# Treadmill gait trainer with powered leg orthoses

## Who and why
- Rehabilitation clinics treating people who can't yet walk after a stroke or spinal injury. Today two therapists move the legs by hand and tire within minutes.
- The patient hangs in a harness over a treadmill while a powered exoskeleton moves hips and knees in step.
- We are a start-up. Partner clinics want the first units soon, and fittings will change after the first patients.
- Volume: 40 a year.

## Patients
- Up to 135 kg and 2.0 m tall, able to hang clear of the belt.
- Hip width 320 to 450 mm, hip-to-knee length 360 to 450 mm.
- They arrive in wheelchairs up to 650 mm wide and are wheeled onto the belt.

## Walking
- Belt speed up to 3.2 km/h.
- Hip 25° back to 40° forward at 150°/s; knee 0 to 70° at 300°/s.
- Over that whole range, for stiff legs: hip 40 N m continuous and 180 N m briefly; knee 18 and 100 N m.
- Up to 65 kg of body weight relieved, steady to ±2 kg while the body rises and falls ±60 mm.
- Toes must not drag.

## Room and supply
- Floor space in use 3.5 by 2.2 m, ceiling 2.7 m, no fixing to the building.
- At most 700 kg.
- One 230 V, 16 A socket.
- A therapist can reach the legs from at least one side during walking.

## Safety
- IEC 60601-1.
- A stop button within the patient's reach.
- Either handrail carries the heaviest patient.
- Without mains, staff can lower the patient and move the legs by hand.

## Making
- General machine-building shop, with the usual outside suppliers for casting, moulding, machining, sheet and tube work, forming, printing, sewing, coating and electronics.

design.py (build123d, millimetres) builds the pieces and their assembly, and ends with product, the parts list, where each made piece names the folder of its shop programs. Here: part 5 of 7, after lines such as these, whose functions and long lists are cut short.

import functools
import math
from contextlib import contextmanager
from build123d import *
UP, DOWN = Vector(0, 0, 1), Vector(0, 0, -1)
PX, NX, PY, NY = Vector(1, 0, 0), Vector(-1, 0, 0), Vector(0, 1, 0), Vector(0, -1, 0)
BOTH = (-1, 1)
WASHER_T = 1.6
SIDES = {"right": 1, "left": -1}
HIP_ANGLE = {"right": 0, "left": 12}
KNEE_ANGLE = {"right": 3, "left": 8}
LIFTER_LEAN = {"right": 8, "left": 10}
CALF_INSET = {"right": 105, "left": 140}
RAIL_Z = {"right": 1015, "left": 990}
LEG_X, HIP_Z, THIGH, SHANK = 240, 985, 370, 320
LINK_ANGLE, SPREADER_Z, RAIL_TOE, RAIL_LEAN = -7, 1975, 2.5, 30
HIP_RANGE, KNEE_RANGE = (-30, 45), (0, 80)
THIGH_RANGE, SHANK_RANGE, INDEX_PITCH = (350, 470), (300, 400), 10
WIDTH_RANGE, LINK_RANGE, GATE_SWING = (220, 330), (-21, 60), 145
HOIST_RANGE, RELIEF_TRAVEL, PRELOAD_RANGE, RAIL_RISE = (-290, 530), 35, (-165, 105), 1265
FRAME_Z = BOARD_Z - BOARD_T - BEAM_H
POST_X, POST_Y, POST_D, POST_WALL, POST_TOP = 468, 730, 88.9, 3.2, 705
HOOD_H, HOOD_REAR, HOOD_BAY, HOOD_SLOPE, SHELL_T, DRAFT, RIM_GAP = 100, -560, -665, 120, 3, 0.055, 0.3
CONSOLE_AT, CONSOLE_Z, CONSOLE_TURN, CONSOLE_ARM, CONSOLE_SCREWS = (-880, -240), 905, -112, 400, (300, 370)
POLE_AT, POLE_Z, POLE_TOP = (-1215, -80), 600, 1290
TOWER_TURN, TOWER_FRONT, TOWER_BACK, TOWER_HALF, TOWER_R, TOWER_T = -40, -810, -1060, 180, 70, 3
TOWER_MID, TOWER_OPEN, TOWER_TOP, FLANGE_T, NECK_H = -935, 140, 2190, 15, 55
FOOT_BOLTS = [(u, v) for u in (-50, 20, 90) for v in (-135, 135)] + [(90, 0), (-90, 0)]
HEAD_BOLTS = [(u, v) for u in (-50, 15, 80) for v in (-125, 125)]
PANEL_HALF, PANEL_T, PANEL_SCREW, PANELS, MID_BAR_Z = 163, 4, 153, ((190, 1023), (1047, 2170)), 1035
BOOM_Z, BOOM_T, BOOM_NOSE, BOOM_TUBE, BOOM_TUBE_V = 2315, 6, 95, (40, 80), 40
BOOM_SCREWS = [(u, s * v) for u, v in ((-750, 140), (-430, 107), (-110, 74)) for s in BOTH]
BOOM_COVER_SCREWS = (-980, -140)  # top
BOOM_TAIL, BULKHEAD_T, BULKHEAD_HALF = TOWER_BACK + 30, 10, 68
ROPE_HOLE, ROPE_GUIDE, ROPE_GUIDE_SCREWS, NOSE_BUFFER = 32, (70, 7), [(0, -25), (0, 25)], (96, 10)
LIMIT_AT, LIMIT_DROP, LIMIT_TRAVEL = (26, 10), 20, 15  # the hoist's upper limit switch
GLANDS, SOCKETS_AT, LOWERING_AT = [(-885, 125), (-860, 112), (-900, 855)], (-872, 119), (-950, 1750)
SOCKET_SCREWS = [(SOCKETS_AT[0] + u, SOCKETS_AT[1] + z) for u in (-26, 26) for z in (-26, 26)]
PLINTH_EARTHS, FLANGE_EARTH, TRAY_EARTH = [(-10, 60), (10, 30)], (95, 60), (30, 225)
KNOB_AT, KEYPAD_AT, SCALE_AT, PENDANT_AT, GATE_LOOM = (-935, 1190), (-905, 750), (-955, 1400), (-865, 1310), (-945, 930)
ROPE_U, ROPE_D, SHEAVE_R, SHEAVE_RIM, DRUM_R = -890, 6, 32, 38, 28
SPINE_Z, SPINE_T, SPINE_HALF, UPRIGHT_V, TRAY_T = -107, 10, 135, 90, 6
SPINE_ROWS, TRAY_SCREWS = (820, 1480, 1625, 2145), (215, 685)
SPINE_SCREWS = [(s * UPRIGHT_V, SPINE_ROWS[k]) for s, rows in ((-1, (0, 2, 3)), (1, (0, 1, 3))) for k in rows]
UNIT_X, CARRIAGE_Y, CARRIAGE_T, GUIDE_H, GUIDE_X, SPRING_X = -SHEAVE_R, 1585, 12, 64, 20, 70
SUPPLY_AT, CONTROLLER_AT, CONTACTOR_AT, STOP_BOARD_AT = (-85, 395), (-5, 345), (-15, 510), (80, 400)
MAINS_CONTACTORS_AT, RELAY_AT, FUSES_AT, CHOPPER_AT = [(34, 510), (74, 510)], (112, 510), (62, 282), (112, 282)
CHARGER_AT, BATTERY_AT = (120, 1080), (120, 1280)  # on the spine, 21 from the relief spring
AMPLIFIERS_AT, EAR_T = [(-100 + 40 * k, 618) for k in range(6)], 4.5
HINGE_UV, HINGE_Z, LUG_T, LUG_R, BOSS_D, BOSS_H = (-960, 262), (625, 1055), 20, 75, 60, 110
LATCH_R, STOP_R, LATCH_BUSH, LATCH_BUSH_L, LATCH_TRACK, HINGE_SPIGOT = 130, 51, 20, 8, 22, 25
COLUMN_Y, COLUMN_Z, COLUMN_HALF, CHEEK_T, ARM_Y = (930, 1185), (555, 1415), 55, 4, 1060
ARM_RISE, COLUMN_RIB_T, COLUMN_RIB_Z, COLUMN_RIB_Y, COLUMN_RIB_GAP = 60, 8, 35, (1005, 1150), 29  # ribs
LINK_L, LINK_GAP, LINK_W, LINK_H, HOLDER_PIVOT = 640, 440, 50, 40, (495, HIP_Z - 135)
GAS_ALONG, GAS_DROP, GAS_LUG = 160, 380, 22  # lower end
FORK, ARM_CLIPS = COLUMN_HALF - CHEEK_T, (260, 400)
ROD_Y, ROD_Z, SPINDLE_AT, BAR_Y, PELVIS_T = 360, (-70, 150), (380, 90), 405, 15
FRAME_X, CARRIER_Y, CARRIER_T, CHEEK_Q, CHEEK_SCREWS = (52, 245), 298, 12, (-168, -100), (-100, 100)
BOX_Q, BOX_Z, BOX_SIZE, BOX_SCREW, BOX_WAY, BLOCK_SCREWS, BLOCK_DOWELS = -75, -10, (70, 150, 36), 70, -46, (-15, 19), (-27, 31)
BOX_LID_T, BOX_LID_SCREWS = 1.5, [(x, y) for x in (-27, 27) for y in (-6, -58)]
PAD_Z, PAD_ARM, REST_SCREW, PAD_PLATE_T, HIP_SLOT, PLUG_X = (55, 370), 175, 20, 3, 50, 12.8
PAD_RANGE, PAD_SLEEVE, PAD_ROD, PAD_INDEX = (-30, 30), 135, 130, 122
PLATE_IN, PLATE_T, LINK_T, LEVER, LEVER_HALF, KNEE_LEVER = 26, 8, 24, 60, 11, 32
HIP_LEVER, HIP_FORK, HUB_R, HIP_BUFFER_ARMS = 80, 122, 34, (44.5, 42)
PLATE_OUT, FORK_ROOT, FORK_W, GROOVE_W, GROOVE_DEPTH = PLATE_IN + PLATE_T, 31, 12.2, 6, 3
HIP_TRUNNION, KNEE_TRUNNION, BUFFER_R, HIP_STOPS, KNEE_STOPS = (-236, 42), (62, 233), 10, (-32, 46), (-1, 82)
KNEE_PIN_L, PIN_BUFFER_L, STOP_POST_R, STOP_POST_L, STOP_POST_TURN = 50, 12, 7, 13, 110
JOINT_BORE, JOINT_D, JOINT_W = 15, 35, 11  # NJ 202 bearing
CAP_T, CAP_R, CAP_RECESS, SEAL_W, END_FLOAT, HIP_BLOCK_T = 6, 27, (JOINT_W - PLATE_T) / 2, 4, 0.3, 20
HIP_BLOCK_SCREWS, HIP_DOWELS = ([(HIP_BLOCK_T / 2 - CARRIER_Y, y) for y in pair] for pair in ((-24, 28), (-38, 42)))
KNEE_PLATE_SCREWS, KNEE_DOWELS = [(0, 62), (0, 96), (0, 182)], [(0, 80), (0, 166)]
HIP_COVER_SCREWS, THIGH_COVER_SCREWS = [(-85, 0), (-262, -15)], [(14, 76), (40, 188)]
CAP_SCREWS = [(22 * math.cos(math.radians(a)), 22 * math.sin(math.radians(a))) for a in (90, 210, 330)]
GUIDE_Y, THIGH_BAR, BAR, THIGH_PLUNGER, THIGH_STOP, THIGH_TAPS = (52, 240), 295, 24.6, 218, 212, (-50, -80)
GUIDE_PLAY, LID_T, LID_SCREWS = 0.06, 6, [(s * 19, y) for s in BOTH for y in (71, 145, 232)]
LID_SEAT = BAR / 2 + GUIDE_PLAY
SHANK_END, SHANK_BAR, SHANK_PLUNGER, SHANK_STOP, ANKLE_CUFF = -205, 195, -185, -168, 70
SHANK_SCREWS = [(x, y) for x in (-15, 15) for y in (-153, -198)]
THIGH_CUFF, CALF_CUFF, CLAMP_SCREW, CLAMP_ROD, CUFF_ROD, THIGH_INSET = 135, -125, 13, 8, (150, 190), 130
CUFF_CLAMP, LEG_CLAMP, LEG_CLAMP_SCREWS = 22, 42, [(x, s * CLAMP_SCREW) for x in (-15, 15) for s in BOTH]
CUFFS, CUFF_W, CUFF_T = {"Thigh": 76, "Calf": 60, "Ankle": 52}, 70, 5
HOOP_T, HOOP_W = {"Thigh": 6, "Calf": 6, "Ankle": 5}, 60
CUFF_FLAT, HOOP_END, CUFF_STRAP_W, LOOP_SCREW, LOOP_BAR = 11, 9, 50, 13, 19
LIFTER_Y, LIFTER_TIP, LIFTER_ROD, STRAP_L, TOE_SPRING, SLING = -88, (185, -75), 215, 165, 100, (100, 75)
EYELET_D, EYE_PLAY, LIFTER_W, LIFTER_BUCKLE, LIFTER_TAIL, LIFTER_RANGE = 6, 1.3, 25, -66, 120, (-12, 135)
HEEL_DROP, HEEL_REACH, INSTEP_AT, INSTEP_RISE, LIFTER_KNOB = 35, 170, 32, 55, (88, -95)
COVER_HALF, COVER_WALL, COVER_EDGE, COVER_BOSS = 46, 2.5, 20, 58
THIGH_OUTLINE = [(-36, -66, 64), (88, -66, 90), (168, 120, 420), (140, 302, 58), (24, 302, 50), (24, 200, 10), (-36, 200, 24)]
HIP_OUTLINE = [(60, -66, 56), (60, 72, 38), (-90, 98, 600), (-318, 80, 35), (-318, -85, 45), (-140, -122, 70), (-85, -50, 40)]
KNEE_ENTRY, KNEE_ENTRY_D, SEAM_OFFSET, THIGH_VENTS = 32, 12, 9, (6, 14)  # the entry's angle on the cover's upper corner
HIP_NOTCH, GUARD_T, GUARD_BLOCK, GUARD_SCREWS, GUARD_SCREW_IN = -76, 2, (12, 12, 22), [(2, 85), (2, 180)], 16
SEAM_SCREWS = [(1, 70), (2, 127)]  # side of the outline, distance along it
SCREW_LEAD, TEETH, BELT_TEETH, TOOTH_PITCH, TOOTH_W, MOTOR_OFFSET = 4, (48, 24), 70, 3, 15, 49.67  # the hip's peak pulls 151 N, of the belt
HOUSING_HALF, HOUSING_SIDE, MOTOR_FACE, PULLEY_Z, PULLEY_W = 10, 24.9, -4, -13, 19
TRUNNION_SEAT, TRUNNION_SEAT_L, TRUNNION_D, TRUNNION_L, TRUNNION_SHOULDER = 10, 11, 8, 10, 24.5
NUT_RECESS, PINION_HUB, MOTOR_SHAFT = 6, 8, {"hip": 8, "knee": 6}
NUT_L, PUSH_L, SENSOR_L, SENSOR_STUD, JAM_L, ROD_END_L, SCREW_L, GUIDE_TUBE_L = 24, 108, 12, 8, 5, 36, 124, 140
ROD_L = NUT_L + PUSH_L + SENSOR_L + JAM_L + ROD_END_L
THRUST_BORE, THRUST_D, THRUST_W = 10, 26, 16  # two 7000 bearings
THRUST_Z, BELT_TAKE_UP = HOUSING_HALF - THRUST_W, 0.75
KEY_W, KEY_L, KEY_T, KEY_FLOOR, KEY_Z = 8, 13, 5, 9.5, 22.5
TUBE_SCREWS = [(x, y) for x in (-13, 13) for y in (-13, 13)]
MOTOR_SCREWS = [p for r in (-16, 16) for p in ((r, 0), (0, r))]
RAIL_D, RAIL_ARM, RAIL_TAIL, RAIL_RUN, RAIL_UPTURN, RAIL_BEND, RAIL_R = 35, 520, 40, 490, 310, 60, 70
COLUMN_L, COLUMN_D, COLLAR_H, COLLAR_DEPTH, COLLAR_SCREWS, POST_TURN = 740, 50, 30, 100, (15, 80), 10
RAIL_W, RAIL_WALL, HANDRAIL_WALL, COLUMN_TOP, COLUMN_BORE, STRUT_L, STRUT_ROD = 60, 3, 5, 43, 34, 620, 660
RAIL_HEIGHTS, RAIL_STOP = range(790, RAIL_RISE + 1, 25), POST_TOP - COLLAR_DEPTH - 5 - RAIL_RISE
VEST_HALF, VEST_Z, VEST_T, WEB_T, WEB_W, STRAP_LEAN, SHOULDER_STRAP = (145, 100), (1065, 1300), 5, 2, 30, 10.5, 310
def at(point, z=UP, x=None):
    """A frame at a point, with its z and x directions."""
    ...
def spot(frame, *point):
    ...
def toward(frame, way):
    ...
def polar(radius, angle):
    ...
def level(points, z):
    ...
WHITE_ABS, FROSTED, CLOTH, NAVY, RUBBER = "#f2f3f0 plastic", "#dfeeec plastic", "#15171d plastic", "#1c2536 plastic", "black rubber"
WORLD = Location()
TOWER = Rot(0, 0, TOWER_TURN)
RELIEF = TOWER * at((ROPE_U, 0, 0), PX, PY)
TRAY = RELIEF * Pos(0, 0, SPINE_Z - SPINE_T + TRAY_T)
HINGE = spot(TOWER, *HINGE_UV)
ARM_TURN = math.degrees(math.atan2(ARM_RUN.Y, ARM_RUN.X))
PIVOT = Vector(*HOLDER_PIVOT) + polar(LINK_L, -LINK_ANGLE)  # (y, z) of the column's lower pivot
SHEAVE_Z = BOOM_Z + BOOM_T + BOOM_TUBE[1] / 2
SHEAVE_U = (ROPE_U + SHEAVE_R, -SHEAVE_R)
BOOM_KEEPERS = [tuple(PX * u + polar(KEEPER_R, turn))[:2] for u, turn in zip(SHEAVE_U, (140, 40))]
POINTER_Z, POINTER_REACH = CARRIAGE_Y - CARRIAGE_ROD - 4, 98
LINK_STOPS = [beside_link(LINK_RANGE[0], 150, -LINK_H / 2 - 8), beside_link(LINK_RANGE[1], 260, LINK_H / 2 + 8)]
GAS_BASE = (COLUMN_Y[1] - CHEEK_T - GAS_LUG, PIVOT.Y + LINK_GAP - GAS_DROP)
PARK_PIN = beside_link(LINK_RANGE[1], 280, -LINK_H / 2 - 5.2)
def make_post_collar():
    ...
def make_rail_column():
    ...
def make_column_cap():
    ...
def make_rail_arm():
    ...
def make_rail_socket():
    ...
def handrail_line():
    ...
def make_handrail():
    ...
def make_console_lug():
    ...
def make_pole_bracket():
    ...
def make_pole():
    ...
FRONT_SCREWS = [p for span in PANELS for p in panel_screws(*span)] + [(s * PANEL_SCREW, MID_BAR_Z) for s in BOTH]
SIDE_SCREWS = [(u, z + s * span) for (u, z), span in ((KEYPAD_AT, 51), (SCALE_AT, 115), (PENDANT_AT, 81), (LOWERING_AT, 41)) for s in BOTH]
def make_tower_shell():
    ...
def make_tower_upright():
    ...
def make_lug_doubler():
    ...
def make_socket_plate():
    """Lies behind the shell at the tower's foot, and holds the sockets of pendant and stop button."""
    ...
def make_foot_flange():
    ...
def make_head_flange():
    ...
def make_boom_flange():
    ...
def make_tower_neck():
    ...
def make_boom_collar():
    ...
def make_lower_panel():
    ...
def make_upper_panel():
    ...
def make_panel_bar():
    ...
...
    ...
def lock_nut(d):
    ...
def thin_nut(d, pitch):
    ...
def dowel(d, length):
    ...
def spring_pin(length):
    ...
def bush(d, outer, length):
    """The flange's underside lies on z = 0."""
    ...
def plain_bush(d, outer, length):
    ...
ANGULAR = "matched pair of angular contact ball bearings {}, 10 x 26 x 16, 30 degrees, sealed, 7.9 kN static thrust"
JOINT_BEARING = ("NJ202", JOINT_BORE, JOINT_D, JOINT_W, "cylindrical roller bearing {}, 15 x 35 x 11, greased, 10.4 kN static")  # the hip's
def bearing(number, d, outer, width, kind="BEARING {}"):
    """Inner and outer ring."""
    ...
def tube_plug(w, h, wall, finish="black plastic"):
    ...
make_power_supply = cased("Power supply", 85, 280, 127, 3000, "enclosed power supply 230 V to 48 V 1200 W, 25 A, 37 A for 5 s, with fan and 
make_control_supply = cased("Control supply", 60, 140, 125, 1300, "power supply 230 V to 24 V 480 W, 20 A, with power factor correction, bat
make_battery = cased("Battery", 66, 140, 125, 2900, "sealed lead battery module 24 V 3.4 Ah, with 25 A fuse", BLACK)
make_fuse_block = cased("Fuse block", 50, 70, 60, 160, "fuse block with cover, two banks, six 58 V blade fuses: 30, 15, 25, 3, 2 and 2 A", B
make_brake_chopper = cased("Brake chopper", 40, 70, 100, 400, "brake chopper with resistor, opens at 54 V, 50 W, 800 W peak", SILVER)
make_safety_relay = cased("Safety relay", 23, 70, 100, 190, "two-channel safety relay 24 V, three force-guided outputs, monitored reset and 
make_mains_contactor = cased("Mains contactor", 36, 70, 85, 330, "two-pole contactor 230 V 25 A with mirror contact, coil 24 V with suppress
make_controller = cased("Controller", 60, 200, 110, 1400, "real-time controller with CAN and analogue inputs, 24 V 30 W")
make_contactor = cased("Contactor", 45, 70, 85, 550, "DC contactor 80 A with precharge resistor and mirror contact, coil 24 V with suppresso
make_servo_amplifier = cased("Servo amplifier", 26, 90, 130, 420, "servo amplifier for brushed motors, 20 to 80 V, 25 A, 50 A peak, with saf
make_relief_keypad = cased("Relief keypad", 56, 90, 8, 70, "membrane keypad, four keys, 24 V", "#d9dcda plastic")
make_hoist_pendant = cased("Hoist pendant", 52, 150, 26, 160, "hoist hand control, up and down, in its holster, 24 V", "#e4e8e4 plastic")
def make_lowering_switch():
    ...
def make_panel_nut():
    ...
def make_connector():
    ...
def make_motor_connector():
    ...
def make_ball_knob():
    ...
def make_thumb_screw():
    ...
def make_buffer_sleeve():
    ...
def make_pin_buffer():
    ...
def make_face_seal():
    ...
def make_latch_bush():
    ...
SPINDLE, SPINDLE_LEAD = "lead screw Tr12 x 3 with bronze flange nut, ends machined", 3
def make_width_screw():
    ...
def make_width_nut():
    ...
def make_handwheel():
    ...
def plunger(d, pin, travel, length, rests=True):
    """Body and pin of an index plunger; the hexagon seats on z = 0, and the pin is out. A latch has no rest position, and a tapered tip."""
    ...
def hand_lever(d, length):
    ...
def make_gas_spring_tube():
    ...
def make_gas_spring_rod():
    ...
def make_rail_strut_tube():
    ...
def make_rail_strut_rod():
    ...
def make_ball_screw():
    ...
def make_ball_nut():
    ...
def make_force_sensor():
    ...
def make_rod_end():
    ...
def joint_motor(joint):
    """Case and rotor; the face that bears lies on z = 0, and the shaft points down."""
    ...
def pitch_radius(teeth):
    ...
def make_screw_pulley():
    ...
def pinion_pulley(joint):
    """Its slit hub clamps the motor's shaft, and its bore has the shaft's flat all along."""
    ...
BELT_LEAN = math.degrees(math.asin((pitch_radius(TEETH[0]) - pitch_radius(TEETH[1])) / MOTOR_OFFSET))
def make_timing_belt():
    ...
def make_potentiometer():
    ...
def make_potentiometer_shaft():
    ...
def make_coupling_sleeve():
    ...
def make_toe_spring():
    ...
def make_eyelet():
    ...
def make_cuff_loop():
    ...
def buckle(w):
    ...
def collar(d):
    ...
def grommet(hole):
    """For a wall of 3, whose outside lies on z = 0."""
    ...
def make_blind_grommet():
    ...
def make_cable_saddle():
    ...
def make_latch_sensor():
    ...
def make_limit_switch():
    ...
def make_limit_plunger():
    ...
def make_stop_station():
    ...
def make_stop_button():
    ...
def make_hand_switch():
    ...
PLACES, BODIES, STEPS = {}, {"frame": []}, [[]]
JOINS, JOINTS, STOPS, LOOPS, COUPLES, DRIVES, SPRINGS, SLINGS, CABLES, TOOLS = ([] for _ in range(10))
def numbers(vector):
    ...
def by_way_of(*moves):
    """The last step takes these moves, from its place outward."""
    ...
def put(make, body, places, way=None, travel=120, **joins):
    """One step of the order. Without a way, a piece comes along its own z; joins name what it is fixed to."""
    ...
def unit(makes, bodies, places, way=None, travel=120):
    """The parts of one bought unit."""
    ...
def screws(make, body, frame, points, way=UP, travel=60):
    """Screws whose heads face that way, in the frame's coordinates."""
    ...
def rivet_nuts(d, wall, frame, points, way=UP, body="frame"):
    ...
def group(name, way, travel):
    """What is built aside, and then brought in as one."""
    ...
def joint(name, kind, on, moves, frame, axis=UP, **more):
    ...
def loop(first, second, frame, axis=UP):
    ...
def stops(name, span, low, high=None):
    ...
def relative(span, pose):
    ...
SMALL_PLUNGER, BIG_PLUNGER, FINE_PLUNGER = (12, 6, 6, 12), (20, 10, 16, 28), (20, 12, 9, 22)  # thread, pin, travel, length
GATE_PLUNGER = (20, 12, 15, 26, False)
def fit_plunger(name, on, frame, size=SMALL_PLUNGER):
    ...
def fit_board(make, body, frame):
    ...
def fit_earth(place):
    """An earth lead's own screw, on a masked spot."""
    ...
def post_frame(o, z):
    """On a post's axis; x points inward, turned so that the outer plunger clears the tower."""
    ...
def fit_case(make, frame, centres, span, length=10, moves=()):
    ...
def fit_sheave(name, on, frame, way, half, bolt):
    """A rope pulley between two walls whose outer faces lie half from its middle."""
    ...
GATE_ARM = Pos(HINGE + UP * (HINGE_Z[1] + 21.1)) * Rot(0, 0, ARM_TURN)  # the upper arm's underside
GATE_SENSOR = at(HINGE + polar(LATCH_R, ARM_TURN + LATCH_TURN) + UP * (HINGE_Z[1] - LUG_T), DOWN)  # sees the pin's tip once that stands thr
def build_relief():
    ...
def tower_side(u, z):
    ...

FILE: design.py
def build_tower():
    F = "frame"
    middle, out, across = TOWER * Pos(TOWER_MID, 0), toward(TOWER, PX), toward(TOWER, PY)
    with group("tower", UP, 800):
        shell = put(make_tower_shell, F, middle * Pos(0, 0, FRAME_Z))
        uprights = put(make_tower_upright, F, [TOWER * Pos(TOWER_BACK + TOWER_T + 25, s * UPRIGHT_V, FRAME_Z + FLANGE_T) for s in BOTH], out, 300, weld=shell)
        put(make_foot_flange, F, middle * Pos(0, 0, FRAME_Z), DOWN, weld=[shell] + uprights)
        put(make_head_flange, F, middle * Pos(0, 0, TOWER_TOP - FLANGE_T), weld=[shell] + uprights)
        for s, z in [(1, z - LUG_T / 2) for z in HINGE_Z] + [(-1, CONSOLE_Z + 28)]:
            put(make_lug_doubler, F, TOWER * at((TOWER_BACK + TOWER_R + 80, s * (TOWER_HALF - TOWER_T), z), NY * s), travel=40, weld=shell)
        seats = [TOWER * Pos(*HINGE_UV, z - LUG_T) for z in HINGE_Z]
        lugs = [put(make, F, seat, across, weld=shell) for make, seat in zip((make_hinge_lug, make_latch_lug), seats)]
        put(make_console_lug, F, TOWER * Pos(*CONSOLE_AT, CONSOLE_Z - LUG_T), -across, weld=shell)
        foot = TOWER * Pos(*POLE_AT, POLE_Z)
        bracket = put(make_pole_bracket, F, foot, -out, weld=shell)
        pole = put(make_pole, F, foot * Pos(0, 0, 30), -out, weld=bracket)
        put(tube_plug(60, 60, 3, WHITE_ABS), F, foot * at((-45, 0, 0), NX), press=bracket)
        put(tube_plug(48, 0, 2, WHITE_ABS), F, TOWER * Pos(*POLE_AT, POLE_TOP), press=pole)
        catches = put(make_latch_bush, F, [seats[1] * Pos(p) for p in level(LATCH_HOLES, LUG_T - LATCH_BUSH_L)], press=lugs[1])
        stop = put(dowel(12, 32), F, Pos(HINGE + polar(STOP_R, ARM_TURN + STOP_TURN + GATE_SWING) + UP * (HINGE_Z[1] - LUG_T)), press=lugs[1])
        put(make_latch_sensor, F, GATE_SENSOR)
        put(make_socket_plate, F, tower_side(0, 0) * Pos(0, 0, -TOWER_T))
        by_way_of(across * 100, out * 400)
        screws(button(4, 10), F, tower_side(0, 0), SOCKET_SCREWS)
        put(make_connector, F, [tower_side(*p) for p in GLANDS])
        put(make_panel_nut, F, tower_side(*GLANDS[2]) * at((0, 0, -TOWER_T), DOWN))
        by_way_of(across * 100, out * 400)
        put(make_hinge_pin, F, [Pos(HINGE + UP * z) for z in HINGE_Z])
        by_way_of(UP * 25, across * 200)
        put(make_hinge_cap, F, [seat * Pos(0, 0, -4) for seat in seats], DOWN)
        screws(cap(12, 25), F, WORLD, [seat.position + DOWN * 4 for seat in seats], DOWN)
    for u, v in FOOT_BOLTS:
        screws(cap(12, 30), F, middle, [(u, v, FRAME_Z + FLANGE_T)])
        by_way_of(UP * 160, -across * (v / 2), out * 400)
    for point, z, way in zip(PLINTH_EARTHS + [FLANGE_EARTH], (0, 0, FLANGE_T), (PX, NX, NX)):
        fit_earth(middle * at((*point, FRAME_Z + z), UP, way))
    with group("electronics", out, 400):
        put(make_electronics_tray, F, TRAY * Pos(0, 0, -TRAY_T))
        fit_earth(TRAY * at(TRAY_EARTH, UP, NY))
        fit_board(make_stop_board, F, TRAY * Pos(*STOP_BOARD_AT))
        for make, centres in ((make_fuse_block, [FUSES_AT]), (make_contactor, [CONTACTOR_AT]), (make_mains_contactor, MAINS_CONTACTORS_AT),
                              (make_safety_relay, [RELAY_AT]), (make_brake_chopper, [CHOPPER_AT])):
            fit_case(make, TRAY, centres, 41)
        fit_case(make_controller, TRAY, [CONTROLLER_AT], 106)
        fit_case(make_power_supply, TRAY, [SUPPLY_AT], 146)
        fit_case(make_servo_amplifier, TRAY, AMPLIFIERS_AT, 51)
    screws(button(5, 12), F, TRAY, [(s * UPRIGHT_V, y, 0) for s in BOTH for y in TRAY_SCREWS])
    with group("relief unit", out, 400):
        build_relief()
    screws(cap(8, 20), F, RELIEF, level(SPINE_SCREWS, SPINE_Z), travel=300)
    for make, centre in ((make_control_supply, CHARGER_AT), (make_battery, BATTERY_AT)):
        fit_case(make, RELIEF * Pos(0, 0, SPINE_Z), [centre], 76, moves=(across * -17, out * 300))
    put(grommet(40), F, TOWER * at((GATE_LOOM[0], TOWER_HALF, GATE_LOOM[1]), PY), travel=20, snap=shell)
    pointer = tower_side(SCALE_AT[0], POINTER_Z) * Pos(0, 0, POINTER_REACH - UNIT_X - TOWER_HALF)
    put(spacer(5, 8, 44), "carriage", pointer)
    screws(cap(5, 55), "carriage", pointer, [(0, 0, 44)], travel=100)
    for d, points in ((4, SIDE_SCREWS), (6, [KNOB_AT])):
        rivet_nuts(d, shell, tower_side(0, 0), points)
    put(make_ball_knob, F, tower_side(*KNOB_AT))  # a peg for the harness
    fit_case(make_relief_keypad, tower_side(*KEYPAD_AT), [(0, 0)], 51, 16)
    fit_case(make_lowering_switch, tower_side(*LOWERING_AT), [(0, 0)], 41, 16)
    fit_case(make_hoist_pendant, tower_side(*PENDANT_AT), [(0, 0)], 81, 16)
    put(make_relief_scale, F, tower_side(*SCALE_AT))
    screws(button(4, 10), F, tower_side(*SCALE_AT), level(ears((0, 0), 115), 2))
    screws(spacer(12, 24, NECK_H), F, middle, level(HEAD_BOLTS, TOWER_TOP))
    put(make_tower_neck, F, middle * Pos(0, 0, TOWER_TOP))
    with group("boom", UP, 200):
        skirt = put(make_boom_collar, F, middle * Pos(0, 0, TOWER_TOP + NECK_H))
        flange = put(make_boom_flange, F, middle * Pos(0, 0, TOWER_TOP + NECK_H), DOWN, weld=skirt)
        bulkhead = put(make_boom_bulkhead, F, TOWER * at((BOOM_TAIL - BULKHEAD_T, 0, BOOM_Z), PX, PY), UP, weld=flange)
        plate = put(make_boom_plate, F, TOWER * Pos(0, 0, BOOM_Z), weld=skirt)
        for s in BOTH:
            tube = put(make_boom_tube, F, TOWER * Pos(0, s * BOOM_TUBE_V, SHEAVE_Z), weld=[plate, bulkhead])
            put(make_crush_sleeve, F, [TOWER * at((u, s * BOOM_TUBE_V, SHEAVE_Z), PY * s) for u in SHEAVE_U], weld=tube)
            rivet_nuts(5, tube, TOWER, [(u, s * BOOM_TUBE_V, SHEAVE_Z + BOOM_TUBE[1] / 2) for u in BOOM_COVER_SCREWS])
        for name, u in zip(("root pulley", "nose pulley"), SHEAVE_U):
            fit_sheave(name, F, TOWER * at((u, 0, SHEAVE_Z), NY), UP, BOOM_TUBE_V + BOOM_TUBE[0] / 2, 140)
        put(spring_pin(80), F, [TOWER * at((u, -19, SHEAVE_Z + z), PY) for u, z in BOOM_KEEPERS], press=tube)
        put(make_rope_guide, F, TOWER * Pos(0, 0, BOOM_Z), DOWN)
        screws(flush(4, 12), F, TOWER, level(ROPE_GUIDE_SCREWS, BOOM_Z - ROPE_GUIDE[1]), DOWN)
        put(make_nose_buffer, F, at((0, 0, BOOM_Z), DOWN), glue=plate)
        limit = TOWER * Pos(*LIMIT_AT, BOOM_Z + BOOM_T)
        joint("hoist limit", "slide", F, "hoist limit", limit, range=[0, LIMIT_TRAVEL], holds_by=unit([make_limit_switch, make_limit_plunger], [F, "hoist limit"], limit))
        put(make_boom_panel, F, TOWER * Pos(0, 0, BOOM_Z - PANEL_T), DOWN)
        screws(button(5, 10), F, TOWER, level(BOOM_SCREWS, BOOM_Z - PANEL_T), DOWN)
    screws(cap(12, 90), F, middle, level(HEAD_BOLTS, TOWER_TOP + NECK_H + FLANGE_T), travel=250)
    put(make_boom_cover, F, TOWER * Pos(0, 0, BOOM_Z + BOOM_T))
    screws(button(5, 16), F, TOWER, [(u, s * BOOM_TUBE_V, BOOM_Z + BOOM_T + BOOM_TUBE[1] + SHELL_T) for u in BOOM_COVER_SCREWS for s in BOTH])
    face = TOWER * at((TOWER_FRONT, 0, 0), PX, PY)
    rivet_nuts(5, shell, face, FRONT_SCREWS)
    for make, z in ((make_lower_panel, PANELS[0][0]), (make_panel_bar, MID_BAR_Z), (make_upper_panel, PANELS[1][0])):
        put(make, F, face * Pos(0, z))
    screws(button(5, 16), F, face, level(FRONT_SCREWS, PANEL_T))
    return catches[0], stop


def fit_link_pins(body, points):
    for s in BOTH:
        screws(button(8, 20), body, WORLD, [(s * COLUMN_HALF, p[0], p[1]) for p in map(tuple, points)], PX * s, 40)


def build_gate(catch, stop):
    G = "gate"
    hinges = [Pos(HINGE + UP * (z + 1.1)) * Rot(0, 0, ARM_TURN) for z in HINGE_Z]
    base = Vector(0, *GAS_BASE)
    with group("gate", UP, 140):
        back = put(make_column_back, G, at((0, COLUMN_Y[1], COLUMN_Z[0]), NY))
        put(make_spring_lug, G, [at(base + PX * 10.3 * s, PX, UP) for s in BOTH], NY, weld=back)
        ribs = put(make_column_rib, G, [Pos(0, 0, hinge.position.Z + ARM_RISE + s * COLUMN_RIB_Z) for hinge in hinges for s in BOTH], NY, weld=back)
        sides = [put(make_column_side, G, at((s * (FORK + CHEEK_T / 2), 0, 0), PX, PY), PX * s, weld=[back] + ribs) for s in BOTH]
        put(make_column_front, G, at((0, COLUMN_Y[0] + CHEEK_T, COLUMN_Z[0]), NY), weld=sides)
        hubs = []
        for hinge in hinges:
            arm = put(make_gate_arm, G, hinge * Pos(0, 0, ARM_RISE), NX, weld=sides[0])
            hubs.append(put(make_gate_boss, G, hinge, toward(hinge, NX), weld=arm))
        latch = put(make_latch_plate, G, hinges[1] * Pos(0, 0, 1), DOWN, weld=hubs[1])
        for hinge, hub in zip(hinges, hubs):
            put(bush(30, 32, 22), G, hinge * Pos(0, 0, BOSS_H), press=hub)
            put(bush(30, 32, 22), G, hinge * at((0, 0, 0), DOWN), press=hub)
        seat = hinges[1] * Pos(polar(LATCH_R, LATCH_TURN) + UP * (1 + LATCH_T))
        put(thin_nut(20, 1.5), G, seat)
        pin = fit_plunger("gate latch", G, seat * Pos(0, 0, 10), GATE_PLUNGER)
    caps = [HINGE + UP * (z + BOSS_H + 2.3) for z in HINGE_Z]
    put(make_hinge_cap, "frame", [Pos(p) for p in caps])
    screws(cap(12, 25), "frame", WORLD, [p + UP * 4 for p in caps])
    span = relative(LINK_RANGE, LINK_ANGLE)
    hoisted = {"winch": round(math.degrees(HOIST_RANGE[0] / DRUM_R))}
    joint("gate", "hinge", "frame", G, hinges[0], range=[0, GATE_SWING], holds_by=[pin, catch],
          after={**hoisted, "left hip": -HIP_ANGLE["left"], "lift": span[1], **rail_pins("left"), "left rail.turn": 90,
                 "left rail.slide": RAIL_HEIGHTS[0] - RAIL_Z["left"], "gate latch": GATE_PLUNGER[2]})
    stops("gate", [0, GATE_SWING], [latch, stop])
    links = []
    for body, rise in (("lower link", 0), ("upper link", LINK_GAP)):
        run = Vector(0, *tuple(polar(1, 180 - LINK_ANGLE))[:2])
        frame = at((0, PIVOT.X, PIVOT.Y + rise), run.cross(PX), run)
        with group(body, run, 300):
            links.append(put(make_link_tube, body, frame))
            eyes = [frame * at((x, 0, 0), PY) for x in (0, LINK_L)]
            sleeves = put(make_link_sleeve, body, eyes, weld=links[-1])
            if rise:
                eye = spot(frame, GAS_ALONG, 0, -LINK_H / 2 - GAS_LUG)
                put(make_spring_lug, body, [at(eye + PX * 10.3 * s, PX, run) for s in BOTH], DOWN, weld=links[-1])
            for place, sleeve, on in zip(eyes, sleeves, (G, "pelvis")):
                for s in BOTH:
                    put(bush(16, 18, 17), body, place * at((0, 0, s * (FORK - 1.2)), UP * s), press=sleeve)
                put(make_link_pin, on, place * Pos(0, 0, -FORK))
        fit_link_pins(G, [PIVOT + PY * rise])
        if rise:
            joint("upper link", "hinge", G, body, eyes[0], DOWN)
            loop(body, "pelvis", eyes[1])
        else:
            folded = {f"{side} foot lifter": LIFTER_RANGE[1] for side in SIDES}
            folded |= {f"{side} hip": -20 - HIP_ANGLE[side] for side in SIDES}  # swung back, the legs pass behind the hanging harness
            # The gas spring only balances it, to within 80 N at walking height; the patient carries it, and the park pin holds it up
            joint("lift", "hinge", G, body, eyes[0], DOWN, range=span, holds_by=["Gas spring tube-1", "Gas spring rod-1"], after={**hoisted, **folded})
            joint("holder", "hinge", body, "pelvis", eyes[1])
    ends = [at(eye, base - eye, PY), at(base, eye - base, PY)]
    unit([make_gas_spring_tube, make_gas_spring_rod], ["gas tube", "gas rod"], ends, toward(frame, PX), 30)
    for body, place in (("upper link", ends[0]), (G, ends[1])):
        screws(cap(10, 40), body, Pos(place.position), [(13.3, 0, 0)], PX, 100)
        screws(lock_nut(10), body, Pos(place.position), [(-13.3, 0, 0)], NX, 60)
    joint("gas rod", "hinge", G, "gas rod", ends[1], PY)
    joint("gas spring", "slide", "gas rod", "gas tube", ends[1])
    loop("gas tube", "upper link", ends[0], PY)
    bars = put(make_link_pin, G, [at((-FORK, *p), PX) for p in LINK_STOPS], toward(frame, PX), 250)
    fit_link_pins(G, LINK_STOPS)
    stops("lift", span, [links[0], bars[0]], [links[0], bars[1]])
    rivet_nuts(5, arm, GATE_ARM, [(x - 14, 0, 0) for x in ARM_CLIPS], DOWN, G)
    for x in ARM_CLIPS:
        put(make_cable_saddle, G, GATE_ARM * at((x, 0, 0), DOWN))
        screws(button(5, 16), G, GATE_ARM, [(x - 14, 0, -5)], DOWN)
    seat = at((COLUMN_HALF, *PARK_PIN), PX)
    screws(thin_nut(20, 1.5), G, seat, [(0, 0, -CHEEK_T)], DOWN, 30)
    pair = unit(plunger(*BIG_PLUNGER), [G, "park pin"], [seat, seat * Pos(0, 0, 16)])
    joint("park pin", "slide", G, "park pin", seat, range=[-16, 0], holds_by=pair)


def build_actuator(name, on, moves, frame, trunnion, pin, turn):
    """Motor, toothed belt, ball screw, push tube and force sensor between a trunnion and a lever's pin."""
    H, S, R, P = (f"{name} {part}" for part in ("drive", "screw", "rotor", "rod"))
    start, size = spot(frame, *trunnion), name.split()[1]
    ahead = (pin.position - start).normalized()
    a = at(start, ahead, toward(frame, UP).cross(ahead) * turn)
    rod = a * Pos(0, 0, (pin.position - start).length - ROD_L)
    run = MOTOR_OFFSET * math.cos(math.radians(BELT_LEAN))
    big = a * Rot(0, 0, BELT_LEAN - 90)
    small = a * Pos(MOTOR_OFFSET, 0) * Rot(0, 0, BELT_LEAN - 90 - math.degrees(run / pitch_radius(TEETH[1])))
    with group(H, -ahead, 60):
        housing = put(make_drive_housing, H, a)
        for s in BOTH:
            put(make_trunnion_pin, H, a * at((0, s * TRUNNION_SHOULDER, 0), PY * s), press=housing)
        unit(bearing(7000, THRUST_BORE, THRUST_D, THRUST_W, ANGULAR), [S, H], a * Pos(0, 0, THRUST_Z))
        put(make_guide_tube, H, a * Pos(0, 0, HOUSING_HALF))
        screws(cap(4, 12), H, a, level(TUBE_SCREWS, HOUSING_HALF + 4), travel=165)
        with group(P, ahead, 220):
            screw, nut = unit([make_ball_screw, make_ball_nut], [S, P], [big, rod])
            put(make_push_tube, P, rod * Pos(0, 0, NUT_L))
            key = rod * at((KEY_FLOOR, 0, NUT_L + KEY_Z), PX, UP)
            put(make_guide_key, P, key, travel=20)
            screws(flush(3, 8), P, key, [(0, 0, KEY_T)])
            put(make_force_sensor, P, rod * Pos(0, 0, NUT_L + PUSH_L))  # the rod's threads and all shoulder screws are set with thread locker
            put(thin_nut(8, 1.25), P, rod * Pos(0, 0, ROD_L - ROD_END_L - 4))  # jams the rod end once its eye stands square
            put(make_rod_end, P, rod * Pos(0, 0, ROD_L))
        motor = unit(joint_motor(size), [H, R], [a * Pos(MOTOR_OFFSET, 0, MOTOR_FACE), small * Pos(0, 0, MOTOR_FACE)], travel=320)
        screws(button(3, 10), H, a * Pos(MOTOR_OFFSET, 0), level(MOTOR_SCREWS, -HOUSING_HALF), DOWN)
        with group(f"{name} belt", -ahead, 40):  # the belt is laid round the loose pulleys, and the three go on together
            wheel = put(make_screw_pulley, S, big * Pos(0, 0, PULLEY_Z - PULLEY_W), -ahead)
            pinion = put(pinion_pulley(size), R, small * Pos(0, 0, PULLEY_Z - PULLEY_W), -ahead, clamp=motor[1])
            belt = put(make_timing_belt, H, a * Pos(0, 0, PULLEY_Z - PULLEY_W / 2), "wound")
        screws(lock_nut(8), S, big, [(0, 0, PULLEY_Z - PULLEY_W + NUT_RECESS)], DOWN)
    joint(H, "hinge", on, H, a, PY)
    joint(P, "slide", H, P, rod)
    joint(S, "hinge", H, S, big)
    joint(R, "hinge", H, R, small)
    loop(P, moves, pin)
    COUPLES.append({"follows": S, "drive": P, "ratio": -360 / SCREW_LEAD, "between": [screw, nut], "unit": True})
    COUPLES.append({"follows": R, "drive": S, "between": [pinion, wheel], "belt": belt})
    return motor, a, rod


def fit_side_plate(make, name, on, moves, frame, trunnion, s, buffers=(), posts=()):
    """A side plate with its bush, stops and bearing. Gives its outer face."""
    way, face = toward(frame, UP * s), frame * at((0, 0, s * PLATE_OUT), UP * s, PX * s)
    with group(f"{name} {'right' if s > 0 else 'left'} plate", way, 60):
        plate = put(make, on, frame * Pos(0, 0, s * (PLATE_IN + PLATE_T / 2) - PLATE_T / 2))
        put(bush(8, 10, 9.5), on, frame * at((*trunnion, s * PLATE_IN), DOWN * s), press=plate)
        for point in buffers:
            post = put(make_buffer_post, on, frame * Pos(point + DOWN * PLATE_IN), -way)
            put(make_buffer_sleeve, on, frame * Pos(point), -way, press=post)
        for point in posts:
            put(make_stop_post, on, frame * at(point + UP * s * PLATE_IN, DOWN * s))
        if buffers or posts:
            screws(button(6, 20), on, frame, level(buffers or posts, s * PLATE_OUT), UP * s)
        JOINS.append([unit(bearing(*JOINT_BEARING), [moves, on], face * Pos(0, 0, CAP_RECESS - JOINT_W))[1], plate, "press"])
    return face


def fit_cap(on, face, padded=False):
    """Gives the outer face of the cap, or of the pad plate on it."""
    height = CAP_T + PAD_PLATE_T * padded
    put(make_bearing_cap, on, face)
    if padded:
        put(make_pad_plate, on, face * Pos(0, 0, CAP_T))
    screws(flush(3, 16 if padded else 12), on, face, level(CAP_SCREWS, height))
    return face * Pos(0, 0, height)


def fit_axle(body, link, frame):
    """Gives the elastic coupling in its outer end."""
    axle = put(make_joint_axle, body, frame, press=link)
    for s in BOTH:
        put(make_face_seal, body, frame * at((0, 0, s * (PLATE_IN - CAP_RECESS - SEAL_W)), UP * s), press=axle)
    return put(make_coupling_sleeve, body, frame * Pos(0, 0, AXLE_END - 10), press=axle)


def fit_potentiometer(on, moves, face, coupling):
    JOINS.append([unit([make_potentiometer, make_potentiometer_shaft], [on, moves], fit_cap(on, face))[1], coupling, "press"])


def cuff_places(frame, o, y, seat, kind, reach):
    """The clamp on the leg, the rod's corner, the clamp behind the cuff, and the cuff's middle."""
    back = -CUFFS[kind] - HOOP_T[kind]
    return (frame * at((0, y, o * seat), UP * o), frame * at((back - CLAMP_ROD, y, o * (seat + CLAMP_ROD)), PY * o, PX),
            frame * at((back, y, -o * reach), NX, UP), frame * at((0, y, -o * reach), PY * o, PX))


def fit_clamp(body, place, length):
    put(make_leg_clamp, body, place)
    screws(cap(5, length), body, place, level(LEG_CLAMP_SCREWS, 11))


def fit_cuff(kind, body, places):
    clamp, corner, holder, middle = places
    hoop, band, strap = {"Thigh": (make_thigh_hoop, make_thigh_band, make_thigh_strap), "Calf": (make_calf_hoop, make_calf_band, make_calf_strap),
                         "Ankle": (make_ankle_hoop, make_ankle_band, make_ankle_strap)}[kind]
    seat = middle * at((0, CUFFS[kind] + HOOP_T[kind], 0), PY, PX)
    grip = Pos(0, 0, CLAMP_ROD + 6 + 12) * Rot(0, 0, -30)
    with group(f"{body} {kind.lower()} cuff", toward(corner, NX), 260):
        shell = put(hoop, body, middle)
        put(make_cuff_clamp, body, holder)
        screws(cap(5, 16), body, holder, level(ears((0, 0), CLAMP_SCREW), 11))
        eye = put(make_cuff_loop, body, seat)
        screws(button(4, 8), body, seat, level(ears((0, 0), LOOP_SCREW), 3))
        liner = put(band, body, middle, glue=shell)  # on glued hook tape
        put(strap, body, middle, "threaded", sew=liner, tie=eye)
        put(make_cuff_rod, body, corner, toward(corner, NY), 220)
        put(hand_lever(6, 12), body, holder * grip)
    put(hand_lever(6, 12), body, clamp * grip)
    return shell

def build_lifter(side, o, shank):
    S, L = f"{side} shank", f"{side} foot lifter"
    put(make_lifter_arm, S, shank * Pos(0, 0, o * (LINK_T / 2 + 4)), toward(shank, UP * o))
    screws(button(5, 20), S, shank, [(s * 15, LIFTER_Y, o * (LINK_T / 2 + 8)) for s in BOTH], UP * o)
    screws(make_thumb_screw, S, shank, [(*LIFTER_KNOB, o * (LINK_T / 2 + 8))], UP * o)
    rod = put(make_lifter_rod, S, shank * at((*LIFTER_TIP, o * LINK_T / 2), DOWN * o))
    screws(button(6, 20), S, shank, [(*LIFTER_TIP, o * (LINK_T / 2 + 8))], UP * o)
    hang = shank * Pos(*LIFTER_TIP, -o * CALF_INSET[side]) * Rot(0, 0, KNEE_ANGLE[side] - HIP_ANGLE[side] - LIFTER_LEAN[side])
    for s in (o, -o):
        put(collar(14), S, hang * at((0, 0, s * (SLING[0] / 2 - 12.8)), DOWN * s), toward(shank, DOWN * o), 200, clamp=rod)
    eyelets = []
    for s in BOTH:
        top = hang * Pos(0, -STRAP_L, s * SLING[0] / 2)
        spring = put(make_toe_spring, L, top * at((0, -EYE_PLAY, 0), PY, PX), toward(hang, PX))
        eyelets.append(put(make_eyelet, L, [top * at((0, 0, 0), PX), top * Pos(0, -TOE_SPRING)], linked=spring))
        STEPS[-1][-1] = {"put": eyelets[-1], "along": spring}
    foot = hang * at((0, -STRAP_L - TOE_SPRING, 0), NX, UP)
    sling = put(make_foot_sling, L, foot, "threaded", crimp=[lower for _, lower in eyelets])
    heel = put(make_heel_strap, L, foot * at((0, -HEEL_DROP, 0), PY, PX), toward(foot, NY), 60, sew=sling)
    put(make_instep_strap, L, foot * Pos(0, -HEEL_DROP, INSTEP_AT), toward(foot, PY), 30, sew=heel)
    for s, (upper, _) in zip(BOTH, eyelets):
        place = hang * Pos(0, 0, s * SLING[0] / 2)
        clasp = put(buckle(LIFTER_W), L, place * at((WEB_T / 2, LIFTER_BUCKLE, 0), PX, PY))
        put(make_lifter_tab, L, place, "threaded")
        put(make_lifter_strap, L, place, "threaded", crimp=upper, tie=clasp)
    joint(L, "hinge", S, L, hang, range=list(LIFTER_RANGE), holds_by="load")


def build_leg(side):
    o = SIDES[side]
    C, U, T, S, A = (f"{side} {part}" for part in ("carrier", "upper thigh", "thigh", "shank", "lower shank"))
    hip = at((-o * LEG_X, 0, HIP_Z), NX, NY)
    upper = hip * Rot(0, 0, HIP_ANGLE[side])
    knee = upper * Pos(0, -THIGH)
    shank = knee * Rot(0, 0, -KNEE_ANGLE[side])
    ankle, out = shank * Pos(0, -SHANK), NX * o
    cuffs = {"Thigh": (T, cuff_places(knee, o, THIGH_CUFF, PLATE_OUT, "Thigh", THIGH_INSET)),
             "Calf": (S, cuff_places(shank, o, CALF_CUFF, LINK_T / 2 + 6, "Calf", CALF_INSET[side])),
             "Ankle": (A, cuff_places(ankle, o, ANKLE_CUFF, LINK_T / 2 - 0.1, "Ankle", CALF_INSET[side]))}

    # Shank
    link = put(make_shank_link, S, shank)
    coupling = fit_axle(S, link, shank * at((0, 0, 0), UP * o))
    bar = put(make_shank_bar, A, ankle)
    for s in BOTH:
        put(make_shank_plate, S, shank * at((0, 0, s * LINK_T / 2), UP * s, PX * s))
        screws(button(4, 16), S, shank, level(SHANK_SCREWS, s * (LINK_T / 2 + 6)), UP * s)
    stop = screws(cap(4, 12), S, shank, [(-20, SHANK_STOP, 0)], NX)[0]
    seat = shank * at((0, SHANK_PLUNGER, o * (LINK_T / 2 + 6)), UP * o)
    put(thin_nut(12, 1.5), S, seat)
    pin = fit_plunger(f"{side} shank pin", S, seat * Pos(0, 0, 6))
    span = relative(SHANK_RANGE, SHANK)
    joint(f"{side} shank length", "slide", S, A, seat, toward(seat.inverse() * shank, NY), range=span, holds_by=[pin, bar],
          after={f"{side} shank pin": 6, f"{side} foot lifter": LIFTER_RANGE[1]})
    stops(f"{side} shank length", span, [bar, stop])
    for kind in ("Calf", "Ankle"):
        fit_clamp(cuffs[kind][0], cuffs[kind][1][0], 30 if kind == "Calf" else 25)

    # Knee: 0.177 N m x 2 on a 4 mm lead gives 475 N, on a 60 mm lever; 360 degrees a second is 11300 rpm, and takes 38 of the rail's 48 V
    eye = shank * Pos(polar(LEVER, KNEE_LEVER))
    motor, knee_drive, knee_rod = build_actuator(f"{side} knee", T, S, knee, KNEE_TRUNNION, eye, 1)
    pin = put(dowel(8, KNEE_PIN_L), S, eye * Pos(0, 0, -KNEE_PIN_L / 2), press=link)
    for s in BOTH:
        put(make_pin_buffer, S, eye * at((0, 0, s * LINK_T / 2), UP * s), press=pin)
    joint(f"{side} knee", "hinge", T, S, knee, DOWN, range=relative(KNEE_RANGE, KNEE_ANGLE[side]))
    DRIVES.append({"joint": f"{side} knee", "by": motor, "rated": 28, "peak": 160, "speed": 360})  # falls to 21 at full flexion
    fit_cap(T, fit_side_plate(make_knee_plate, f"{side} knee", T, S, knee, KNEE_TRUNNION, -o, posts=KNEE_POSTS))
    channel = knee * at((0, 0, 0), PX, DOWN)
    with group(f"{side} thigh guide", out, 100):
        guide = put(make_thigh_guide, T, channel)
        put(make_guide_lid, T, channel * Pos(0, 0, LID_SEAT))
        screws(flush(4, 14), T, channel, level(LID_SCREWS, LID_SEAT + LID_T))
        for s in BOTH:
            put(dowel(6, 20), T, [knee * at(p, UP * s) for p in level(KNEE_DOWELS, s * (PLATE_OUT - 21))], press=guide)
    screws(button(6, 20), T, knee, level(KNEE_PLATE_SCREWS, -o * PLATE_OUT), DOWN * o)
    fit_potentiometer(T, S, fit_side_plate(make_knee_plate, f"{side} knee", T, S, knee, KNEE_TRUNNION, o, posts=KNEE_POSTS), coupling)
    screws(button(6, 20), T, knee, level(KNEE_PLATE_SCREWS, o * PLATE_OUT), UP * o)
    fit_clamp(T, cuffs["Thigh"][1][0], 18)

    # Thigh
    with group(f"{side} thigh bar", toward(upper, PY), 250):
        bar = put(make_thigh_bar, U, upper)
        coupling = fit_axle(U, bar, upper * at((0, 0, 0), UP * o))
    stop = screws(cap(5, 8), T, knee, [(-18, THIGH_STOP, 0)], NX)[0]
    pin = fit_plunger(f"{side} thigh pin", T, knee * at((0, THIGH_PLUNGER, o * PLATE_IN), UP * o))
    span = relative(THIGH_RANGE, THIGH)
    joint(f"{side} thigh length", "slide", U, T, knee * Pos(0, THIGH_STOP), NY, range=span, holds_by=[pin, bar],
          after={f"{side} thigh pin": 6, f"{side} foot lifter": LIFTER_RANGE[1]})
    stops(f"{side} thigh length", span, [bar, stop])

    # Hip: 0.405 N m x 2 on a 4 mm lead gives 1090 N
    eye = upper * Pos(polar(LEVER, HIP_LEVER))
    motor, hip_drive, hip_rod = build_actuator(f"{side} hip", C, U, hip, HIP_TRUNNION, eye, -1)
    put(dowel(8, LINK_T), U, eye * Pos(0, 0, -LINK_T / 2), press=bar)
    joint(f"{side} hip", "hinge", C, U, hip, range=relative(HIP_RANGE, HIP_ANGLE[side]))
    DRIVES.append({"joint": f"{side} hip", "by": motor, "rated": 60, "peak": 280, "speed": 180})  # 65 at mid range, 50 at the ends
    inner_face = fit_side_plate(make_hip_plate, f"{side} hip", C, U, hip, HIP_TRUNNION, -o, HIP_BUFFERS)
    front = at((-o * LEG_X, CARRIER_Y, HIP_Z), NY)
    with group(f"{side} hip block", out, 100):  # its dowels align the leg, and carry the hip's torque
        spacer_block = put(make_hip_block, C, front)
        put(dowel(8, 65), C, [hip * at(p, DOWN) for p in level(HIP_DOWELS, 65 / 2)], press=spacer_block)
        put(dowel(6, 20), C, [front * Pos(0, y, -10) for y in BLOCK_DOWELS], press=spacer_block)
    screws(button(6, 20), C, hip, level(HIP_BLOCK_SCREWS, -o * PLATE_OUT), DOWN * o)
    fit_potentiometer(C, U, fit_side_plate(make_hip_plate, f"{side} hip", C, U, hip, HIP_TRUNNION, o), coupling)
    screws(button(6, 20), C, hip, level(HIP_BLOCK_SCREWS + HIP_BUFFERS, o * PLATE_OUT), UP * o)
    rims = [hip * Pos(0, 0, o * (GUARD_SCREW_IN - PLATE_OUT)) * seam_frame(HIP_OUTLINE, *place) for place in GUARD_SCREWS]
    with group(f"{side} hip guard", -out, 120):
        put(make_hip_guard, C, hip * Pos(0, 0, -o * (PLATE_OUT + GUARD_T / 2)))
        put(make_guard_block, C, [rim * at((0, 0, -COVER_WALL), PY * o, UP) for rim in rims])
        screws(button(4, 8), C, hip, level(GUARD_BLOCKS, -o * (PLATE_OUT + GUARD_T)), DOWN * o)
    screws(button(4, 10), C, hip, level(HIP_COVER_SCREWS, -o * (PLATE_OUT + GUARD_T)), DOWN * o)
    pad_seat = fit_cap(C, inner_face, True)
    pad_plate = f"Pad plate-{len(PLACES['Pad plate'])}"

    # Carrier, with the junction box and its board
    rear = front * Pos(0, 0, -CARRIER_T)
    cheek_at = [at((-o * (LEG_X + q + PELVIS_T / 2), 0, HIP_Z), PX, PY) for q in CHEEK_Q]
    box = front * Pos(-o * BOX_Q, BOX_Z)
    with group(C, PY, 150):
        put(make_carrier_plate, C, front * at((0, 0, -CARRIER_T / 2), DOWN * o, out))
        fit_board(make_force_board, C, box)
        case = put(make_junction_box, C, box * at((0, 0, 0), DOWN, NX), NY)
        for make, s in ((grommet(18), -o), (make_blind_grommet, o)):
            put(make, C, box * at((s * BOX_SIZE[0] / 2, BOX_WAY, 22), PX * s), travel=10, snap=case)
        put(grommet(18), C, box * Pos(0, 39, BOX_SIZE[2]), travel=10, snap=case)
        put(make_junction_lid, C, box * Pos(0, 0, BOX_SIZE[2]))
        screws(button(3, 5), C, box, level(BOX_LID_SCREWS, BOX_SIZE[2] + BOX_LID_T))
        screws(cap(4, 20), C, box, level(ears((0, 0), BOX_SCREW), -CARRIER_T), DOWN)
        cheeks = []
        for k, place in enumerate(cheek_at):
            with group(f"{side} cheek {k + 1}", PY, 120):
                cheeks.append(put(make_carrier_cheek, C, place))
                put(plain_bush(20, 23, 15), C, [place * Pos(ROD_Y, z, -PELVIS_T / 2) for z in ROD_Z], press=cheeks[-1])
        screws(cap(8, 25), C, front, [(-o * (q + PELVIS_T / 2), z, 0) for q in CHEEK_Q for z in CHEEK_SCREWS])
        screws(make_motor_connector, C, box, [(s * PLUG_X, -BOX_SIZE[1] / 2, 22) for s in BOTH], NY)
    screws(button(8, 30), C, rear, [(0, z, 0) for z in BLOCK_SCREWS], DOWN)

    # Covers, pad, cuffs and foot lifter
    shell, liner, hood = {1: (make_right_thigh_cover, make_right_thigh_liner, make_right_hip_cover),
                          -1: (make_left_thigh_cover, make_left_thigh_liner, make_left_hip_cover)}[o]
    bridges = [knee * seam_frame(THIGH_OUTLINE, *place) for place in SEAM_SCREWS]

    def seam_screws(way):
        for frame in bridges:
            screws(button(4, 8), T, Pos(way * SEAM_OFFSET) * frame, [(0, 0, 0)])

    with group(f"{side} liner", -out, 80):
        half = put(liner, T, knee)
        put(grommet(KNEE_ENTRY_D), T, knee * knee_entry(-o * SEAM_OFFSET), travel=10, snap=half)
        put(make_seam_bridge, T, [frame * Pos(0, 0, -COVER_WALL - 5) for frame in bridges], out)
        seam_screws(-out)
    screws(button(4, 10), T, knee, level(THIGH_COVER_SCREWS, -o * (PLATE_OUT + 4)), DOWN * o)
    put(shell, T, knee, out)
    screws(button(4, 10), T, knee, level(THIGH_COVER_SCREWS, o * (PLATE_OUT + 4)), UP * o)
    seam_screws(out)
    put(hood, C, hip, out)
    screws(button(4, 10), C, hip, level(HIP_COVER_SCREWS, o * (PLATE_OUT + 4)), UP * o)
    put(button(4, 10), C, rims, travel=60)
    put(make_hip_pad, C, pad_seat, glue=pad_plate)
    build_lifter(side, o, shank)
    hoops = {kind: fit_cuff(kind, body, places) for kind, (body, places) in cuffs.items()}
    TOOLS.append({"on": hoops["Calf"], "at": numbers(cuffs["Calf"][1][3].position), "payload_kg": 8})  # lower leg of a 135 kg patient

    # Width slide
    W = f"{side} handwheel"
    spindle = at((-o * FRAME_X[0], SPINDLE_AT[0], HIP_Z + SPINDLE_AT[1]), out, UP)
    seat = spindle * Pos(0, 0, LEG_X + CHEEK_Q[1] - FRAME_X[0])
    nut = put(make_width_nut, C, seat, -out, 20)
    screws(cap(4, 20), C, seat, [(s * 14, 0, -8) for s in BOTH], DOWN, 21)
    screw = put(make_width_screw, W, spindle, travel=300)
    put(make_carrier_sleeve, C, at((-o * (LEG_X + CHEEK_Q[0] + PELVIS_T + 0.1), ROD_Y, HIP_Z + ROD_Z[1]), out), UP)
    put(make_pelvis_rod, "pelvis", [at((-o * FRAME_X[0], ROD_Y, HIP_Z + z), out) for z in ROD_Z], travel=250)
    plates = []
    for s, x in zip(BOTH, FRAME_PLATES):
        with group(f"{side} frame plate {len(plates) + 1}", out * s, 100):
            plates.append(put(make_frame_plate, "pelvis", at((-o * x, 0, HIP_Z), PX, PY)))
            put(bush(8, 10, 9.5), "pelvis", spindle * at((0, 0, x - s * PELVIS_T / 2 - FRAME_X[0]), DOWN * s), press=plates[-1])
        screws(button(8, 30), "pelvis", WORLD, [(-o * (x + s * PELVIS_T / 2), ROD_Y, HIP_Z + z) for z in ROD_Z], out * s)
    wheel = spindle * Pos(0, 0, FRAME_X[1] - FRAME_X[0] + 32)
    put(make_handwheel, W, wheel)
    screws(grub(5, 10), W, wheel, [(13, 0, 10)], PX, 20)
    span = relative(WIDTH_RANGE, LEG_X)
    joint(f"{side} width", "slide", "pelvis", C, spindle, range=span)
    joint(W, "hinge", "pelvis", W, spindle, DOWN, range=[360 * v / SPINDLE_LEAD for v in span])
    COUPLES.append({"follows": f"{side} width", "drive": W, "ratio": SPINDLE_LEAD / 360, "between": [nut, screw], "unit": True})
    stops(f"{side} width", span, [cheeks[0], plates[0]], [cheeks[1], plates[1]])
    return {"hip": hip, "knee": knee, "box": box, "pad plate": pad_plate,
            "hip drive": hip_drive, "hip rod": hip_rod, "knee drive": knee_drive, "knee rod": knee_rod}


def build_orthosis():
    P = "pelvis"
    front, legs = at((0, BAR_Y, HIP_Z), NY), {}
    with group("orthosis", NY, 80):
        put(make_rest_post, P, front)
        sleeves = [front * at((0, z, PELVIS_T), UP, NY) for z in PAD_Z]
        tubes = put(make_pad_sleeve, P, sleeves)
        screws(flush(8, 30), P, front, [(0, z, 0) for z in PAD_Z], DOWN)
        bars = [at((0, BAR_Y, HIP_Z + z), PY) for z in ROD_Z]
        put(make_pelvis_bar, P, bars)
        for side, o in SIDES.items():
            with group(f"{side} leg", NX * o, 400):
                legs[side] = build_leg(side)
            screws(flush(6, 25), P, front, [(-o * x, z + dz, -PELVIS_T) for x in FRAME_PLATES for z in ROD_Z for dz in (-10, 10)], DOWN)
        put(make_holder, P, Pos(0, BAR_Y + PELVIS_T, HIP_Z), PY)
        for make, depth in ((washer(8), 0), (cap(8, 35), WASHER_T)):
            screws(make, P, front, [(s * REST_SCREW, z, -PELVIS_T - CHEEK_T - depth) for s in BOTH for z in ROD_Z], DOWN, 140)
        pads = (("back pad", make_back_plate, make_back_pad), ("shoulder pad", make_shoulder_plate, make_shoulder_pad))
        for (name, plate, foam), sleeve, tube in zip(pads, sleeves, tubes):
            arm = put(make_pad_arm, name, sleeve)
            stop = screws(cap(5, 8), P, sleeve, [(22, 0, PAD_INDEX)], PX, 20)[0]
            index = sleeve * at((-22, 0, PAD_INDEX), NX)
            put(thin_nut(12, 1.5), P, index, travel=20)
            pin = fit_plunger(f"{name} pin", P, index * Pos(0, 0, 6))
            seat = sleeve * at((0, 0, PAD_ARM), UP, PY)
            board = put(plate, name, seat, travel=40)
            screws(flush(8, 16), name, seat, [(0, 0, 6)])
            put(foam, name, seat * Pos(0, 0, 6), travel=60, glue=board)
            joint(name, "slide", P, name, sleeve, range=list(PAD_RANGE), holds_by=[pin, arm], after={f"{name} pin": 6})
            stops(name, PAD_RANGE, [arm, tube], [arm, stop])
    fit_link_pins(P, [(HOLDER_PIVOT[0], HOLDER_PIVOT[1] + z) for z in (0, LINK_GAP)])
    return legs


def rail_pins(side):
    """The two opposed plungers that lock a handrail, pulled out."""
    return {f"{side} rail {place} pin": FINE_PLUNGER[2] for place in ("outer", "inner")}


def build_handrail(side):
    o, R = SIDES[side], f"{side} rail"
    top = Pos(-o * POST_X, POST_Y, POST_TOP)
    arm_at = Pos(-o * POST_X, POST_Y, RAIL_Z[side]) * Rot(0, 0, o * RAIL_TOE - 90)
    ahead, stem, inward = toward(arm_at, PX), post_frame(o, RAIL_Z[side]), post_frame(o, POST_TOP)
    rail_at = arm_at * Pos(RAIL_ARM - 60, 0) * Rot(90 - o * RAIL_LEAN, 0, 0)
    unit([make_rail_strut_tube, make_rail_strut_rod], [R, "frame"], [stem * Pos(0, 0, COLUMN_TOP - 7), Pos(-o * POST_X, POST_Y, FRAME_Z)], travel=700)
    with group(R, UP, 750):
        arm = put(make_rail_arm, R, arm_at)
        column = put(make_rail_column, R, stem, DOWN, weld=arm)
        put(make_column_cap, R, stem * Pos(0, 0, COLUMN_TOP), weld=column)
        put(make_post_collar, "frame", inward, DOWN, 550)
        screws(cap(6, 8), R, stem, [(COLUMN_D / 2, 0, RAIL_STOP)], PX)
        put(tube_plug(RAIL_W, 80, RAIL_WALL), R, arm_at * at((-RAIL_TAIL, 0, 0), NX), press=arm)
        put(make_rail_socket, R, arm_at * at((RAIL_ARM, 0, 0), PX, PY))
        screws(button(5, 12), R, arm_at, [(RAIL_ARM - x, 0, 40) for x in (10, 50)])
    by_way_of(UP * 750, PX * o * 40, NY * 2400)
    screws(flush(6, 20), R, stem, [(0, 0, COLUMN_TOP + 3)])
    for s, name in zip(BOTH, rail_pins(side)):
        screws(button(8, 16), "frame", inward, [(0, s * POST_D / 2, -z) for z in COLLAR_SCREWS], PY * s, 30)
        pin = fit_plunger(name, "frame", inward * at((s * 48.2, 0, COLLAR_H / 2), PX * s), FINE_PLUNGER)
        by_way_of(toward(inward, PX * s * 34), UP * 100, PY * 500)
    put(hand_lever(8, 25), "frame", inward * Rot(0, 0, 60 * o) * at((COLUMN_D / 2 + 25, 0, COLLAR_H / 2), PX, DOWN), travel=35)  # takes up the play
    station, switch = (arm_at * at((RAIL_ARM + x, 0, 0), PX, way) for x, way in ((110, (0, -1, 1.4)), (25, (0, -0.5, -1))))
    with group(f"{side} handrail", ahead, 120):
        rail = put(make_handrail, R, rail_at)
        put(tube_plug(RAIL_D, 0, HANDRAIL_WALL), R, rail_at * at(handrail_line()[-1], polar(1, RAIL_BEND)), press=rail)
        if o > 0:
            head = station * at((68, 0, 27), PX)
            pair = unit([make_stop_station, make_stop_button], [R, "stop button"], [station, head], -ahead, 260)
            JOINS.append([pair[0], rail, "clamp"])
            joint("stop button", "slide", R, "stop button", head, DOWN, range=[0, 5], holds_by=pair)
            put(make_hand_switch, R, switch, -ahead, 150, clamp=rail)
    put(hand_lever(8, 63), R, arm_at * at((RAIL_ARM - 25, 0, math.sqrt((RAIL_D / 2 - HANDRAIL_WALL) ** 2 - 4**2) - 63), DOWN, NX))
    span = relative((POST_TOP + COLLAR_H + 40, RAIL_RISE), RAIL_Z[side])
    swing = [0, 90] if o < 0 else [-8.5, 0]  # the right arm meets the tower's front
    joint(R, "turn-slide", "frame", R, top, range={"slide": span, "turn": swing}, holds_by=[pin, column], after=rail_pins(side))
    return station, switch
